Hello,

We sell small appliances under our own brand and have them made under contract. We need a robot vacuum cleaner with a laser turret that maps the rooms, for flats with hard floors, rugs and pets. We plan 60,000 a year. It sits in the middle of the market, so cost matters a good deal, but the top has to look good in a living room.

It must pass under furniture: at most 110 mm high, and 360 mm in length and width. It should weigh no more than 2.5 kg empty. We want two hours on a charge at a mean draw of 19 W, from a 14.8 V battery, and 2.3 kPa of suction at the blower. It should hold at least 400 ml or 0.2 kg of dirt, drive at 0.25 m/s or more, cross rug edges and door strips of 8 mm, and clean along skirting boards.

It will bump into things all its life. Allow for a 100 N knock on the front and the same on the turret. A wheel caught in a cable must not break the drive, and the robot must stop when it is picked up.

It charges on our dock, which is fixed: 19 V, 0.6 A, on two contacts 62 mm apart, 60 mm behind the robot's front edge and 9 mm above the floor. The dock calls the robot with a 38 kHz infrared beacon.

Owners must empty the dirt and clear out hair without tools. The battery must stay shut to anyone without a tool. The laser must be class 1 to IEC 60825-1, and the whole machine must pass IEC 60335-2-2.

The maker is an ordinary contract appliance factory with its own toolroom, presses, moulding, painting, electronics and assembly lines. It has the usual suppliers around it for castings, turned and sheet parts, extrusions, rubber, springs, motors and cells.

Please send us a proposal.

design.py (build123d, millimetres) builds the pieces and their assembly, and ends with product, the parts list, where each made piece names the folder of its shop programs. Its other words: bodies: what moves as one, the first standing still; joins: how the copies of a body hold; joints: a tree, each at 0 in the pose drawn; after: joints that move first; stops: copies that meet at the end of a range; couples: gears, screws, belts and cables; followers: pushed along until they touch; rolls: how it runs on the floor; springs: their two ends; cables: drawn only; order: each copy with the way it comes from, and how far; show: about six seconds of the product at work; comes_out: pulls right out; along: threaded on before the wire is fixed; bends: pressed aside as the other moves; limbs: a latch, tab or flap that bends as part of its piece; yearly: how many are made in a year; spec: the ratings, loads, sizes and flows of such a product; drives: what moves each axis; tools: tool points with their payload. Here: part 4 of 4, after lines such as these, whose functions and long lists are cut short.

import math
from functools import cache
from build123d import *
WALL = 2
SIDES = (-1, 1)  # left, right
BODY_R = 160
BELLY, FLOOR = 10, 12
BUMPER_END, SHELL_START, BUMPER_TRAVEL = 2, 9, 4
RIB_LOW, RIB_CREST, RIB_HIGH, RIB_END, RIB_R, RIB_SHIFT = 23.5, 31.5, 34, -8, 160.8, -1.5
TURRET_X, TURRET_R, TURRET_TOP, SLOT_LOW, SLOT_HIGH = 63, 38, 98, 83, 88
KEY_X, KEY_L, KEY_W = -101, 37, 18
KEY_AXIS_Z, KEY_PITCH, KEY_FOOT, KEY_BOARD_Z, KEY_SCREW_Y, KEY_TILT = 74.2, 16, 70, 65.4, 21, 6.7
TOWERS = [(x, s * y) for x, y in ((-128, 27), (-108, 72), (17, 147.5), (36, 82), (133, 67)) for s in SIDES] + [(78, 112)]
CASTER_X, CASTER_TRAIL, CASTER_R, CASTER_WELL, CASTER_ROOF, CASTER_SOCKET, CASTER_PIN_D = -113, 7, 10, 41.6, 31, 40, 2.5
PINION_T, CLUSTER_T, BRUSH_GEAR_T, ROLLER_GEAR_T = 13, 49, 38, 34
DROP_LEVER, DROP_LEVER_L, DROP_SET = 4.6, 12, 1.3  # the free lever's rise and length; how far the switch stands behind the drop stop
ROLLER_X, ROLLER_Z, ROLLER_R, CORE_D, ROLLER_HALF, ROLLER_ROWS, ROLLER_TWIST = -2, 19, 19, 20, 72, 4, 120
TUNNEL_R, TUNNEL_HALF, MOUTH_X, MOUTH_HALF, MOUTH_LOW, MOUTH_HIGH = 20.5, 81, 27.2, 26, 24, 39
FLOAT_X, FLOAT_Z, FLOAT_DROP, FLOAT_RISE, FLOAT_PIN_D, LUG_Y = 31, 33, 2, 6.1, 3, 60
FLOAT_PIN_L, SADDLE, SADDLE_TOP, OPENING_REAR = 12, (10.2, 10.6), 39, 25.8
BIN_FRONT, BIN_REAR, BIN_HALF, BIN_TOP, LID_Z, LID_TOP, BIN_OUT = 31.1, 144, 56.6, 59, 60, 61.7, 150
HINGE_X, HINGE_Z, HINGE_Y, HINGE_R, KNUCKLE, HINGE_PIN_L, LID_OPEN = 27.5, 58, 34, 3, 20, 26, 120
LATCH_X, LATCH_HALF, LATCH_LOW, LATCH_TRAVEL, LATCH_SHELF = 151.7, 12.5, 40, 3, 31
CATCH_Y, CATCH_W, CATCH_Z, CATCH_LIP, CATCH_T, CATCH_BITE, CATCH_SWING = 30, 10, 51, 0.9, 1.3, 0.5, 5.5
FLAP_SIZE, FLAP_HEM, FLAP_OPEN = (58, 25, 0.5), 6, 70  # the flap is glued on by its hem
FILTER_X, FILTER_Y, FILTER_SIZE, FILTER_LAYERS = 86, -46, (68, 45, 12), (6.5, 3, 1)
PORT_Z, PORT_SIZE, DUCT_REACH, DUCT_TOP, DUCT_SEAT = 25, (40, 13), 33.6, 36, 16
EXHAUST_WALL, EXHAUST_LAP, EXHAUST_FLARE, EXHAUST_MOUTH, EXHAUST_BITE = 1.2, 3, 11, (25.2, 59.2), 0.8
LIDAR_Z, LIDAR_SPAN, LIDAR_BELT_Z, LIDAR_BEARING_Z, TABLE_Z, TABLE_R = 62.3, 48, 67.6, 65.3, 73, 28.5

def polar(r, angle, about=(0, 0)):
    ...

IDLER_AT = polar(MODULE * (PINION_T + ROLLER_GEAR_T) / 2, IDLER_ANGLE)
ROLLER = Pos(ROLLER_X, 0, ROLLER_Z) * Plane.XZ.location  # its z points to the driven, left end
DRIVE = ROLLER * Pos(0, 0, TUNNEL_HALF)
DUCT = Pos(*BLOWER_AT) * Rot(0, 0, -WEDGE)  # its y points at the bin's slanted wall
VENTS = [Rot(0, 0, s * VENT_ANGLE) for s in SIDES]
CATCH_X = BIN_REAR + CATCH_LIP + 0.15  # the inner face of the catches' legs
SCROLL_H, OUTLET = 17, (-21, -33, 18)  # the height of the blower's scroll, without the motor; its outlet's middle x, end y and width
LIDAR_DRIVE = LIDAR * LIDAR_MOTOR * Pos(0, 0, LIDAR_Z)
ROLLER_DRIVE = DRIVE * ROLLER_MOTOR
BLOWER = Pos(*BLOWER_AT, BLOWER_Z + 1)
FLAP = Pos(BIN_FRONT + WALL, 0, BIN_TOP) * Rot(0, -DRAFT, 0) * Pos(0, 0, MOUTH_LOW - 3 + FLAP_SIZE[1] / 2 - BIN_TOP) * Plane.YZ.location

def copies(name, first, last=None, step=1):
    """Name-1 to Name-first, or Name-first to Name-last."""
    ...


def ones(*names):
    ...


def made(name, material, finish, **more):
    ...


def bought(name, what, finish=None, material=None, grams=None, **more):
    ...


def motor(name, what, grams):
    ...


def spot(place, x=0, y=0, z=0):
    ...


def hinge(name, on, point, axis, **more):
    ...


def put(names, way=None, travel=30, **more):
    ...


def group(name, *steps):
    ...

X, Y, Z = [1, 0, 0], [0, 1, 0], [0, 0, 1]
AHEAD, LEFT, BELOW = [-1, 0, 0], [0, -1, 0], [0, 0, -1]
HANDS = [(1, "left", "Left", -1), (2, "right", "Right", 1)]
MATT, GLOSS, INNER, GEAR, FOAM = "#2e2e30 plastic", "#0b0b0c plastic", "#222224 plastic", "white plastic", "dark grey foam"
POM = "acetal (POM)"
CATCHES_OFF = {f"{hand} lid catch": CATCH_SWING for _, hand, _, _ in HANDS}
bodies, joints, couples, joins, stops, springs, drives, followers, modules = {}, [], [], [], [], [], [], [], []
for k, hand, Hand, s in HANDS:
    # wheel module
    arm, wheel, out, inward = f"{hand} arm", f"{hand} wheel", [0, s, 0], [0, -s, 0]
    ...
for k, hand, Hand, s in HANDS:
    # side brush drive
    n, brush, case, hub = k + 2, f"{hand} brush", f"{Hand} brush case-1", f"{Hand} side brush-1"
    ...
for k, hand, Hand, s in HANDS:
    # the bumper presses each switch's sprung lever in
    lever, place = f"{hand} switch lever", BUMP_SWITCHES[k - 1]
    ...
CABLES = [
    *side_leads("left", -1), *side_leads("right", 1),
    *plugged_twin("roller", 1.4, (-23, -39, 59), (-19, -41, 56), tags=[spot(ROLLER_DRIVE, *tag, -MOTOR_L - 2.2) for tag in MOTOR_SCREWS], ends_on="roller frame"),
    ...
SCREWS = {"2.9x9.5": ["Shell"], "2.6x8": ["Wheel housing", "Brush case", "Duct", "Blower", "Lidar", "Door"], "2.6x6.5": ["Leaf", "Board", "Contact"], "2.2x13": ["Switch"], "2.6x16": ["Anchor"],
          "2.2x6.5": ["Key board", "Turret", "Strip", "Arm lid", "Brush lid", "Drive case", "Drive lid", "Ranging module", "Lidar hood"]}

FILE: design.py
DOWELS = {"Gear": "2x16", "Idler": "2x14"}  # shut in between case and lid
GROOVED = {"Pivot": ("8745 4 x 10", 1), "Float": (f"8745 3 x {FLOAT_PIN_L}", 0.7), "Stub": ("8745 3 x 12", 0.7), "Caster": ("8745 2.5 x 20", 0.8), "Hinge": (f"8742 2 x {HINGE_PIN_L}", 0.6)}
LISTED = [
    *[made(n, "ABS", MATT) for n in ("Chassis", "Top shell", "Vent grille", "Bumper", "Bumper strip", "Battery door", "Bin fascia", "Roller guard")],
    *[made(n, "PC-ABS", GLOSS) for n in ("Top panel", "Inlay")], *[made(n, "ABS", GLOSS) for n in ("Turret cap", "Turret collar")],
    made("Oval trim", "ABS", "#dcb8a0 paint"), made("Key", "PC", "#161618 plastic"), made("Window band", "PC", "#454548 plastic"), made("Key mat", "silicone", "light grey rubber"),
    *[made(f"{hand} {n}", "ABS", INNER) for hand in ("Left", "Right") for n in ("wheel housing", "wheel arm", "brush case")],
    *[made(n, "ABS", INNER) for n in ("Wheel", "Roller housing", "Roller drive case", "Suction duct", "Exhaust duct", "Lidar base", "Lidar turntable", "Lidar hood")],
    *[made(n, POM, GEAR) for n in ("Pinion", "Wheel gear", "Brush gear", "Roller gear", "Idler", "Motor pulley", "Lidar pulley", "Cluster gear", "Roller plug", "Caster wheel")],
    *[made(n, POM, INNER) for n in ("Caster fork", "Bearing cap", "Arm lid")], *[made(n, "PA6", INNER) for n in ("Brush case lid", "Roller drive lid")],
    made("Bin latch", POM, "#55555a plastic"), made("Roller core", "ABS", "#d8752a plastic"),
    made("Dust bin", "ABS", "clear"), made("Bin lid", "PC", "clear"), made("Filter frame", "ABS", "light grey plastic"),
    made("Tyre", "TPE", "dark grey rubber"), *[made(f"{hand} side brush", "TPU", "black rubber") for hand in ("Left", "Right")],
    *[made(f"{hand} bumper leaf", "stainless spring steel 301", "stainless steel", flexible=True) for hand in ("Left", "Right")], made("Charging contact", "brass C260", "nickel"),
    *[made(n, "cold-heading steel C10C", "zinc steel") for n in ("Axle", "Caster stem")], *[made(n, "stainless steel 304", "stainless steel") for n in ("Wheel spring", "Latch spring")],
    *[made(n, "foam", FOAM) for n in ("Mouth gasket", "Port gasket", "Lid gasket", "Filter gasket", "Duct gasket", "Blower gasket", "Exhaust foam", "Sponge filter")],
    made("Antibacterial mat", "felt", "green felt"), made("Felt washer", "felt", "grey felt"), *[made(n, "rubber", "black rubber") for n in ("Floor lip", "Inlet flap")],
    *[made(n, "FR4", "green") for n in ("Main board", "Key board", "Encoder board", "Wall sensor board", "Dock sensor board")],
    *[bought(f"{n} screw", f"TAPPING {size}") for size, names in SCREWS.items() for n in names],
    bought("Motor screw", "ISO7045 M2.5x4"),  # with a locking patch; the cans take no more than 2 mm of thread
    *[bought(f"{n} pin", f"ISO2338 {size}") for n, size in DOWELS.items()], *[bought(f"{n} pin", f"grooved pin ISO {size}", "steel", "steel", grams) for n, (size, grams) in GROOVED.items()],
    bought("Bin magnet", "MAGNET 6x3"),
    *[bought(f"{n} bearing {ring} ring", f"BEARING {size}") for n, size in (("Lidar", 6805), ("Idle", 683)) for ring in ("inner", "outer")],
    *[bought(f"Drive bearing {ring} ring", "ball bearing 6700-2RS, 10 x 15 x 4", "steel", "steel", 1) for ring in ("inner", "outer")],
    bought("Axle bush", "oiled sintered bronze bush 5 x 8 x 4", "bronze", "bronze", 1),
    motor("Wheel motor", "DC motor 370 with tail shaft, 14.4 V 3 W, 6000 rpm", 52), motor("Roller motor", "DC motor 370, 14.4 V 8 W, 10500 rpm", 55),
    motor("Brush motor", "DC motor 310, 14.4 V 1 W, 7500 rpm", 28), motor("Lidar motor", "DC motor 300, 5 V 0.3 W, 2600 rpm", 20),
    bought("Blower", "brushless blower motor with scroll, 14.4 V 25 W, 18000 rpm, 2300 Pa", "#d9d9d2 plastic", "PBT", 75), bought("Blower impeller", "brushless blower motor with scroll, 14.4 V 25 W, 18000 rpm, 2300 Pa", "white plastic", "PBT", 20),
    bought("Battery", "lithium-ion pack 14.8 V 2600 mAh, four 18650 cells, with protection board, thermistor and blade socket", "#2456b0 plastic", "lithium-ion cells", 200),
    bought("Battery connector", "battery blade connector, 5 ways at 2.5 mm, 5 A a blade", "black plastic", "PBT", 1),
    bought("Light barrier", "slotted photo-interrupter, 2 mm gap, 5 V, on a carrier with leads", "black plastic", "PBT", 0.3),
    bought("Ranging module", "laser triangulation ranging module, class 1, 5 V 0.8 W", "black plastic", "ABS", 22),
    *[bought(f"{n} coil", "rotary power coil pair 5 V 1.5 W with infrared data link", "copper", "ferrite", 4) for n in ("Fixed", "Turning")],
    bought("Encoder disc", "eight-pole encoder magnet 12 x 2 x 2.5", "black plastic", "ferrite", 1),
    bought("Timing belt", "timing belt GT2, 96 x 4", "black rubber", "rubber", 0.5), bought("Lidar belt", "round polyurethane belt 1.5 x 190", "black rubber", "rubber", 0.4),
    bought("Bristle tuft", "nylon bristle tuft 4 x 1.4 x 55", "black plastic", "nylon", 0.3, flexible=True), bought("Bristle row", "nylon strip brush 142 x 9", "black plastic", "nylon", 2.5),
    bought("Fine filter", "pleated EPA filter pack 65 x 42 x 6.5", "white paper", "paper", 3),
    *[bought(f"{n} switch", f"microswitch with {length} mm lever, 30 V 0.1 A", "black plastic", "PBT", 0.6) | bought(f"{n} switch lever", f"microswitch with {length} mm lever, 30 V 0.1 A", "stainless steel", "stainless steel", 0.1, flexible=True) for n, length in (("Bumper", 18), ("Drop", DROP_LEVER_L))],
    bought("Cliff sensor", "infrared reflective cliff sensor 3.3 V, in a ribbed press-in housing", "black plastic", "PC", 2), bought("Speaker", "speaker 28 mm, 8 ohm 1 W, with adhesive ring", "steel", "steel", 6), bought("Bin detector", "reed sensor 14 x 4 x 6, pull-in 10 to 15 AT", "black plastic", "PBT", 1),
]

product = {
    "name": "Robot vacuum cleaner with lidar",
    "yearly": 60000,
    "pieces": {name: piece for entry in LISTED for name, piece in entry.items()},
    "bodies": {
        "frame": ones("Chassis"),
        **bodies,
        "bumper": ones("Bumper", "Window band", "Bumper strip") + copies("Strip screw", 6),
        "key": ones("Key"),
        "caster": ones("Caster fork", "Caster pin"),
        "caster wheel": ones("Caster wheel"),
        "roller frame": ones("Roller housing", "Mouth gasket", "Roller guard", "Floor lip", "Bearing cap", "Idle bearing outer ring", "Roller drive case", "Roller drive lid", "Drive bearing outer ring", "Idler pin", "Roller motor", "Timing belt")
        + copies("Float pin", 2) + copies("Drive case screw", 2) + copies("Drive lid screw", 3) + copies("Motor screw", 9, 10),
        "roller": ones("Roller core", "Roller plug", "Stub pin", "Idle bearing inner ring", "Roller gear", "Drive bearing inner ring") + copies("Bristle row", ROLLER_ROWS),
        "roller idler": ones("Idler"),
        "roller rotor": ones("Roller motor rotor", "Motor pulley"),
        "impeller": ones("Blower impeller"),
        "lidar": ones("Lidar turntable", "Lidar bearing outer ring", "Turning coil", "Ranging module", "Light barrier", "Lidar hood") + copies("Ranging module screw", 2) + copies("Lidar hood screw", 2),
        "lidar rotor": ones("Lidar motor rotor", "Lidar pulley"),
        "bin": ones("Dust bin", "Bin fascia", "Bin magnet", "Inlet flap", "Filter frame", "Filter gasket", "Fine filter", "Sponge filter", "Antibacterial mat", "Latch spring"),
        "bin latch": ones("Bin latch"),
        "bin lid": ones("Bin lid", "Lid gasket") + copies("Hinge pin", 2),
    },
    "joins": joins + [[*ones(a, b), how] for how, pairs in {
        "press": [("Caster pin", "Caster fork"), ("Roller plug", "Roller core"), ("Stub pin", "Roller plug"), ("Idle bearing inner ring", "Stub pin"), ("Idle bearing outer ring", "Bearing cap"),
                  ("Drive bearing inner ring", "Roller gear"), ("Idler pin", "Roller drive case"), ("Motor pulley", "Roller motor rotor"),
                  ("Lidar pulley", "Lidar motor rotor"), ("Antibacterial mat", "Filter frame")],
        "glue": [("Oval trim", "Top panel"), ("Inlay", "Top panel"), ("Bin magnet", "Dust bin"), ("Bin detector", "Chassis"), ("Window band", "Bumper"), ("Speaker", "Chassis"),
                 ("Drive bearing outer ring", "Roller drive case"), ("Lidar bearing inner ring", "Lidar base"), ("Lidar bearing outer ring", "Lidar turntable"),
                 ("Filter gasket", "Filter frame"), ("Duct gasket", "Chassis"), ("Mouth gasket", "Roller housing"), ("Floor lip", "Roller guard"), ("Lid gasket", "Bin lid"), ("Port gasket", "Suction duct"), ("Blower gasket", "Suction duct"),
                 ("Fixed coil", "Lidar base"), ("Turning coil", "Lidar turntable"), ("Fine filter", "Filter frame"), ("Key mat", "Key board"),
                 ("Inlet flap", "Dust bin"), ("Exhaust duct", "Blower"), ("Light barrier", "Lidar turntable")],
        "solder": [("Battery connector", "Main board")],
        "snap": [("Top panel", "Top shell"), ("Roller guard", "Roller housing"), ("Caster stem", "Chassis")],
        "weld": [("Bin fascia", "Dust bin")]}.items() for a, b in pairs]
    + [[f"Exhaust foam-{k}", f"Vent grille-{k}", "glue"] for k in (1, 2)]
    + [[c, host, how] for name, count, host, how in (("Float pin", 2, "Roller housing-1", "press"), ("Hinge pin", 2, "Bin lid-1", "press"), ("Cliff sensor", 4, "Chassis-1", "press"), ("Bristle row", ROLLER_ROWS, "Roller core-1", "glue")) for c in copies(name, count)],
    "joints": joints + [
        {"name": "bumper", "type": "slide", "on": "frame", "moves": "bumper", "at": [-BODY_R, 0, RIB_CREST], "axis": X, "range": [0, BUMPER_TRAVEL]},
        hinge("key", "frame", (KEY_X, 0, KEY_AXIS_Z), Y, range=[-KEY_TILT, KEY_TILT], holds_by="hand"),  # the mat's two domes spring it back to the middle
        hinge("caster", "frame", (CASTER_X, 0, CASTER_ROOF), Z),
        hinge("caster wheel", "caster", (CASTER_X + CASTER_TRAIL, 0, CASTER_R), Y),
        hinge("roller frame", "frame", (FLOAT_X, 0, FLOAT_Z), Y, range=[-FLOAT_DROP, FLOAT_RISE], holds_by="load", lifted=True),  # the floor carries it
        hinge("roller", "roller frame", spot(ROLLER), Y),
        hinge("roller idler", "roller frame", spot(DRIVE, *IDLER_AT), Y),
        hinge("roller rotor", "roller frame", spot(ROLLER_DRIVE), Y),
        hinge("impeller", "frame", spot(BLOWER), Z),
        hinge("lidar", "frame", (TURRET_X, 0, TABLE_Z), Z),
        hinge("lidar rotor", "frame", spot(LIDAR_DRIVE), Z),
        {"name": "bin", "type": "slide", "on": "frame", "moves": "bin", "at": [BIN_REAR, 0, FLOOR], "axis": X, "range": [0, BIN_OUT], "comes_out": True, "after": {"bin latch": LATCH_TRAVEL}},
        {"name": "bin latch", "type": "slide", "on": "bin", "moves": "bin latch", "at": [LATCH_X, 0, LATCH_LOW], "axis": BELOW, "range": [0, LATCH_TRAVEL]},
        hinge("bin lid", "bin", (HINGE_X, 0, HINGE_Z), LEFT, range=[0, LID_OPEN], holds_by="hand", after={"bin latch": LATCH_TRAVEL, "bin": BIN_OUT, **CATCHES_OFF}),
    ],
    "limbs": [
        *[{"name": name, "of": "Bin lid-1", "box": [[BIN_REAR, s * CATCH_Y - CATCH_W, CATCH_Z - 3], [BODY_R, s * CATCH_Y + CATCH_W, LID_Z - 0.1]], "at": [CATCH_X + CATCH_T / 2, s * CATCH_Y, LID_Z], "axis": LEFT, "range": [0, CATCH_SWING]}
          for s, name in zip(SIDES, CATCHES_OFF)],
        # the air opens the flap; the dirt's own weight shuts it when the bin is carried
        {"name": "inlet flap", "of": "Inlet flap-1", "box": [[-FLAP_SIZE[0], -FLAP_SIZE[1], -1], [FLAP_SIZE[0], FLAP_SIZE[1] / 2 - FLAP_HEM, 2]], "at": spot(FLAP, 0, FLAP_SIZE[1] / 2 - FLAP_HEM, FLAP_SIZE[2] / 2), "axis": LEFT, "range": [0, FLAP_OPEN]},
    ],
    "stops": stops + [{"joint": joint, "at": value, "between": ones(a, b)} for joint, value, a, b in (
        ("bumper", 0, "Bumper strip", "Chassis"), ("bumper", BUMPER_TRAVEL, "Bumper strip", "Chassis"), ("roller frame", -FLOAT_DROP, "Roller housing", "Chassis"), ("roller frame", FLOAT_RISE, "Roller drive case", "Top shell"),
        ("bin latch", 0, "Bin latch", "Bin fascia"), ("bin latch", LATCH_TRAVEL, "Bin latch", "Bin fascia"), ("bin lid", LID_OPEN, "Bin lid", "Dust bin"), ("key", KEY_TILT, "Key", "Top shell"), ("key", -KEY_TILT, "Key", "Top shell"))],
    "couples": couples + [
        {"follows": "roller idler", "drive": "roller", "ratio": -ROLLER_GEAR_T / PINION_T, "between": ones("Idler", "Roller gear")},
        {"follows": "roller rotor", "drive": "roller idler", "between": ones("Motor pulley", "Idler"), "belt": "Timing belt-1"},
        {"follows": "lidar rotor", "drive": "lidar", "between": ones("Lidar pulley", "Lidar turntable"), "belt": "Lidar belt-1"},
    ],
    "followers": followers,
    "springs": springs + [{"copy": "Latch spring-1", "from": ["bin", [LATCH_X, 0, LATCH_SHELF]], "to": ["bin latch", [LATCH_X, 0, LATCH_LOW]]}],
    # the key mat and the mouth gasket are squeezed rather than bent aside
    "bends": [[c, "Bumper-1"] for c in ones("Left bumper leaf", "Right bumper leaf")] + [ones("Key mat", "Key"), ones("Mouth gasket", "Dust bin")],
    "drives": drives + [
        {"joint": "roller", "by": ones("Roller motor", "Roller motor rotor"), "rated": 0.04, "peak": 0.14, "speed": 7800, "brake": False},
        {"joint": "impeller", "by": ones("Blower", "Blower impeller"), "rated": 0.01, "peak": 0.02, "speed": 108000, "brake": False},
        {"joint": "lidar", "by": ones("Lidar motor", "Lidar motor rotor"), "rated": 0.004, "peak": 0.012, "speed": 1800, "brake": False},
    ],
    "tools": [{"on": "Dust bin-1", "at": [FILTER_X, 0, PORT_Z], "payload_kg": 0.2}],
    "rolls": {"along": AHEAD, "wheels": [["left wheel", "Tyre-1"], ["right wheel", "Tyre-2"], ["caster wheel", "Caster wheel-1"]]},
    "cables": CABLES,
    "order": [
        put("Chassis-1"),
        group("caster", put("Caster fork-1"), put("Caster stem-1", BELOW, 45), put("Caster wheel-1", BELOW), put("Caster pin-1", Y)),
        put("@caster", BELOW, 50),
        put(copies("Cliff sensor", 4) + copies("Charging contact", 2) + ones("Speaker", "Bin detector"), Z, 60), put(copies("Contact screw", 2), Z, 60),
        # roller module
        group("roller", put("Roller core-1"), *[put(c, Vector(spot(ROLLER, *polar(1, k * 360 / ROLLER_ROWS + ROLLER_TWIST / 2))) - ROLLER.position) for k, c in enumerate(copies("Bristle row", ROLLER_ROWS))], put("Roller plug-1", Y), put("Stub pin-1", Y), put(ones("Idle bearing inner ring", "Idle bearing outer ring"), Y), put("Bearing cap-1", Y)),
        group("roller drive", put("Roller drive case-1"), put(ones("Drive bearing inner ring", "Drive bearing outer ring"), LEFT), put("Roller gear-1", LEFT), put(ones("Roller motor", "Roller motor rotor"), Y), put(copies("Motor screw", 9, 10), LEFT), put("Idler pin-1", LEFT)),
        group("roller module", put("Roller housing-1"), put("Float pin-1", LEFT), put("Float pin-2", Y), put("Mouth gasket-1", X), put("@roller", BELOW, 45), put("@roller drive", LEFT, 45), put(copies("Drive case screw", 2), LEFT),
              put("Idler-1", LEFT), put("Timing belt-1", LEFT), put("Motor pulley-1", LEFT), put("Roller drive lid-1", LEFT), put(copies("Drive lid screw", 3), LEFT)),
        put("@roller module", Z, 70),
        # wheel and side brush modules
        *modules,
        put(["@left wheel module", "@right wheel module"], Z, 70), put(copies("Wheel housing screw", 6), Z, 60),
        put(["@left brush drive", "@right brush drive"], Z, 70), put(copies("Brush case screw", 4), Z, 40),
        # air path
        group("duct", put("Suction duct-1"), put("Port gasket-1", Vector(spot(DUCT, 0, 1)) - DUCT.position), put("Blower gasket-1", Z)),
        put("Duct gasket-1", Z, 60), put("@duct", Z, 60), put(copies("Duct screw", 3), BELOW),
        group("blower", put(ones("Blower", "Blower impeller")), put("Exhaust duct-1", LEFT)),
        put("@blower", Z, 50), put(copies("Blower screw", 3), Z),
        # sensors and main board
        put(ones("Left bumper leaf", "Right bumper leaf"), Z, 45), put(copies("Leaf screw", 2), Z, 45),
        *[put([f"Bumper switch-{k}", f"Bumper switch lever-{k}"], Z) for k in (1, 2)], put(copies("Switch screw", 4), Z, 40),
        group("main board", put("Main board-1"), put("Battery connector-1", BELOW)),
        put(copies("Wall sensor board", 4) + ones("Dock sensor board"), Z), put("@main board", Z), put(copies("Board screw", 4), Z),
        # the bin
        group("filter", put("Filter frame-1"), put("Fine filter-1", Y), put("Sponge filter-1", Y), put("Antibacterial mat-1", Y), put("Filter gasket-1", LEFT)),
        group("sprung latch", put("Bin latch-1"), put("Latch spring-1", BELOW)),
        group("fascia", put("Bin fascia-1"), put("@sprung latch", AHEAD)),
        group("lid", put("Bin lid-1"), put("Lid gasket-1", BELOW)),
        group("bin", put("Dust bin-1"), put("Bin magnet-1", Z, 50), put("Inlet flap-1", path=[[4, 0, 0], [0, 0, 45]]), put("@fascia", X), put("@filter", Z, 50),
              put("@lid", path=[[CATCH_BITE + 0.05, 0, 0], [0, 0, 30]]), put("Hinge pin-1", LEFT), put("Hinge pin-2", Y)),
        put("@bin", Z, 70),
        # the top, with turret, lidar and key board
        group("lidar head", put("Lidar turntable-1"), put("Turning coil-1", BELOW), put("Light barrier-1", Z), put("Ranging module-1", Z), put(copies("Ranging module screw", 2), Z), put("Lidar hood-1", Z), put(copies("Lidar hood screw", 2), Z)),
        group("lidar", put("Lidar base-1"), put(ones("Lidar motor", "Lidar motor rotor"), BELOW), put(copies("Motor screw", 11, 12), Z), put("Lidar pulley-1", Z), put("Fixed coil-1", Z),
              put(ones("Lidar bearing inner ring", "Lidar bearing outer ring"), Z), put("@lidar head", Z), put("Lidar belt-1", in_place="wound")),  # the endless belt is stretched over both rims
        group("keys", put("Key board-1"), put("Key mat-1", Z)),
        group("top", put("Top shell-1"), put("Turret collar-1", Z), put("Turret cap-1", Z), put(copies("Turret screw", 3), BELOW), put("@lidar", BELOW, 80), put(copies("Lidar screw", 4), BELOW),
              put("@keys", BELOW), put(copies("Key board screw", 2), BELOW)),
        *[group(f"{hand} vent", put(f"Vent grille-{k}"), put(f"Exhaust foam-{k}", spot(VENTS[k - 1], -1))) for k, hand, _, _ in HANDS],
        *[put(f"@{hand} vent", spot(VENTS[k - 1], 1)) for k, hand, _, _ in HANDS], put("@top", Z, 70), put(copies("Shell screw", len(TOWERS)), BELOW, 60),
        group("panel", put("Top panel-1"), put("Oval trim-1", Z)),
        put("@panel", Z, 40), put("Key-1", Z), put("Inlay-1", Z),
        group("bumper", put("Bumper-1"), put("Window band-1", AHEAD, 160)),
        put("@bumper", AHEAD, 170), put("Bumper strip-1", BELOW), put(copies("Strip screw", 6), BELOW),
        # from below: battery, guard, side brushes
        put("Battery-1", BELOW, 50), put("Battery door-1", BELOW), put(copies("Door screw", 3), BELOW),
        group("guard", put("Roller guard-1"), put("Floor lip-1", BELOW)),
        put("@guard", BELOW), put(copies("Felt washer", 2), BELOW), put(["@left side brush", "@right side brush"], BELOW),
    ],
    "show": [
        {"move": {"key": KEY_TILT}, "seconds": 0.3},
        {"move": {"key": 0, "lidar": 360, "impeller": 720}, "seconds": 0.5},
        {"move": {"roll": 400, "lidar": 2160, "impeller": 7200, "roller": -2160, "left brush": 900, "right brush": 900}, "seconds": 2.4, "steady": True},
        {"move": {"bumper": BUMPER_TRAVEL, "roller frame": FLOAT_RISE / 2, "lidar": 2340, "left brush": 990, "right brush": 990}, "seconds": 0.3},
        {"move": {"roll": 250, "bumper": 0, "roller frame": 0, "lidar": 3240, "impeller": 10800, "roller": -3240, "left brush": 1440, "right brush": 1440}, "seconds": 1.2, "steady": True},
        {"move": {"bin latch": LATCH_TRAVEL}, "seconds": 0.3},
        {"move": {"bin": BIN_OUT}, "seconds": 0.8},
        {"move": CATCHES_OFF, "seconds": 0.2},
        {"move": {"bin lid": 100}, "seconds": 0.7},
    ],
    "spec": {"size": [2 * BODY_R, 2 * BODY_R, TURRET_TOP], "grams": 2100, "volts": 14.8, "watts": 19, "run_hours": 2,
             # knocks at full speed, on the bumper at its stop and on the turret; a jammed wheel
             "loads": [{"on": "Bumper-1", "newtons": 100, "way": X, "at": [RIB_SHIFT - RIB_R, 0, RIB_CREST]}, {"joint": "left wheel", "newton_metres": 0.43},
                       {"on": "Turret cap-1", "newtons": 100, "way": X, "at": [TURRET_X - TURRET_R, 0, TURRET_TOP - 4]}],
             "flows": [{"of": "air", "bar": 0.023, "in": [ROLLER_X + TUNNEL_R + WALL, 0, (MOUTH_LOW + MOUTH_HIGH) / 2], "out": spot(BLOWER, OUTLET[0], OUTLET[1] - EXHAUST_FLARE, SCROLL_H / 2),
                        "open": {"inlet flap": FLAP_OPEN}, "bore": 10}]},
}
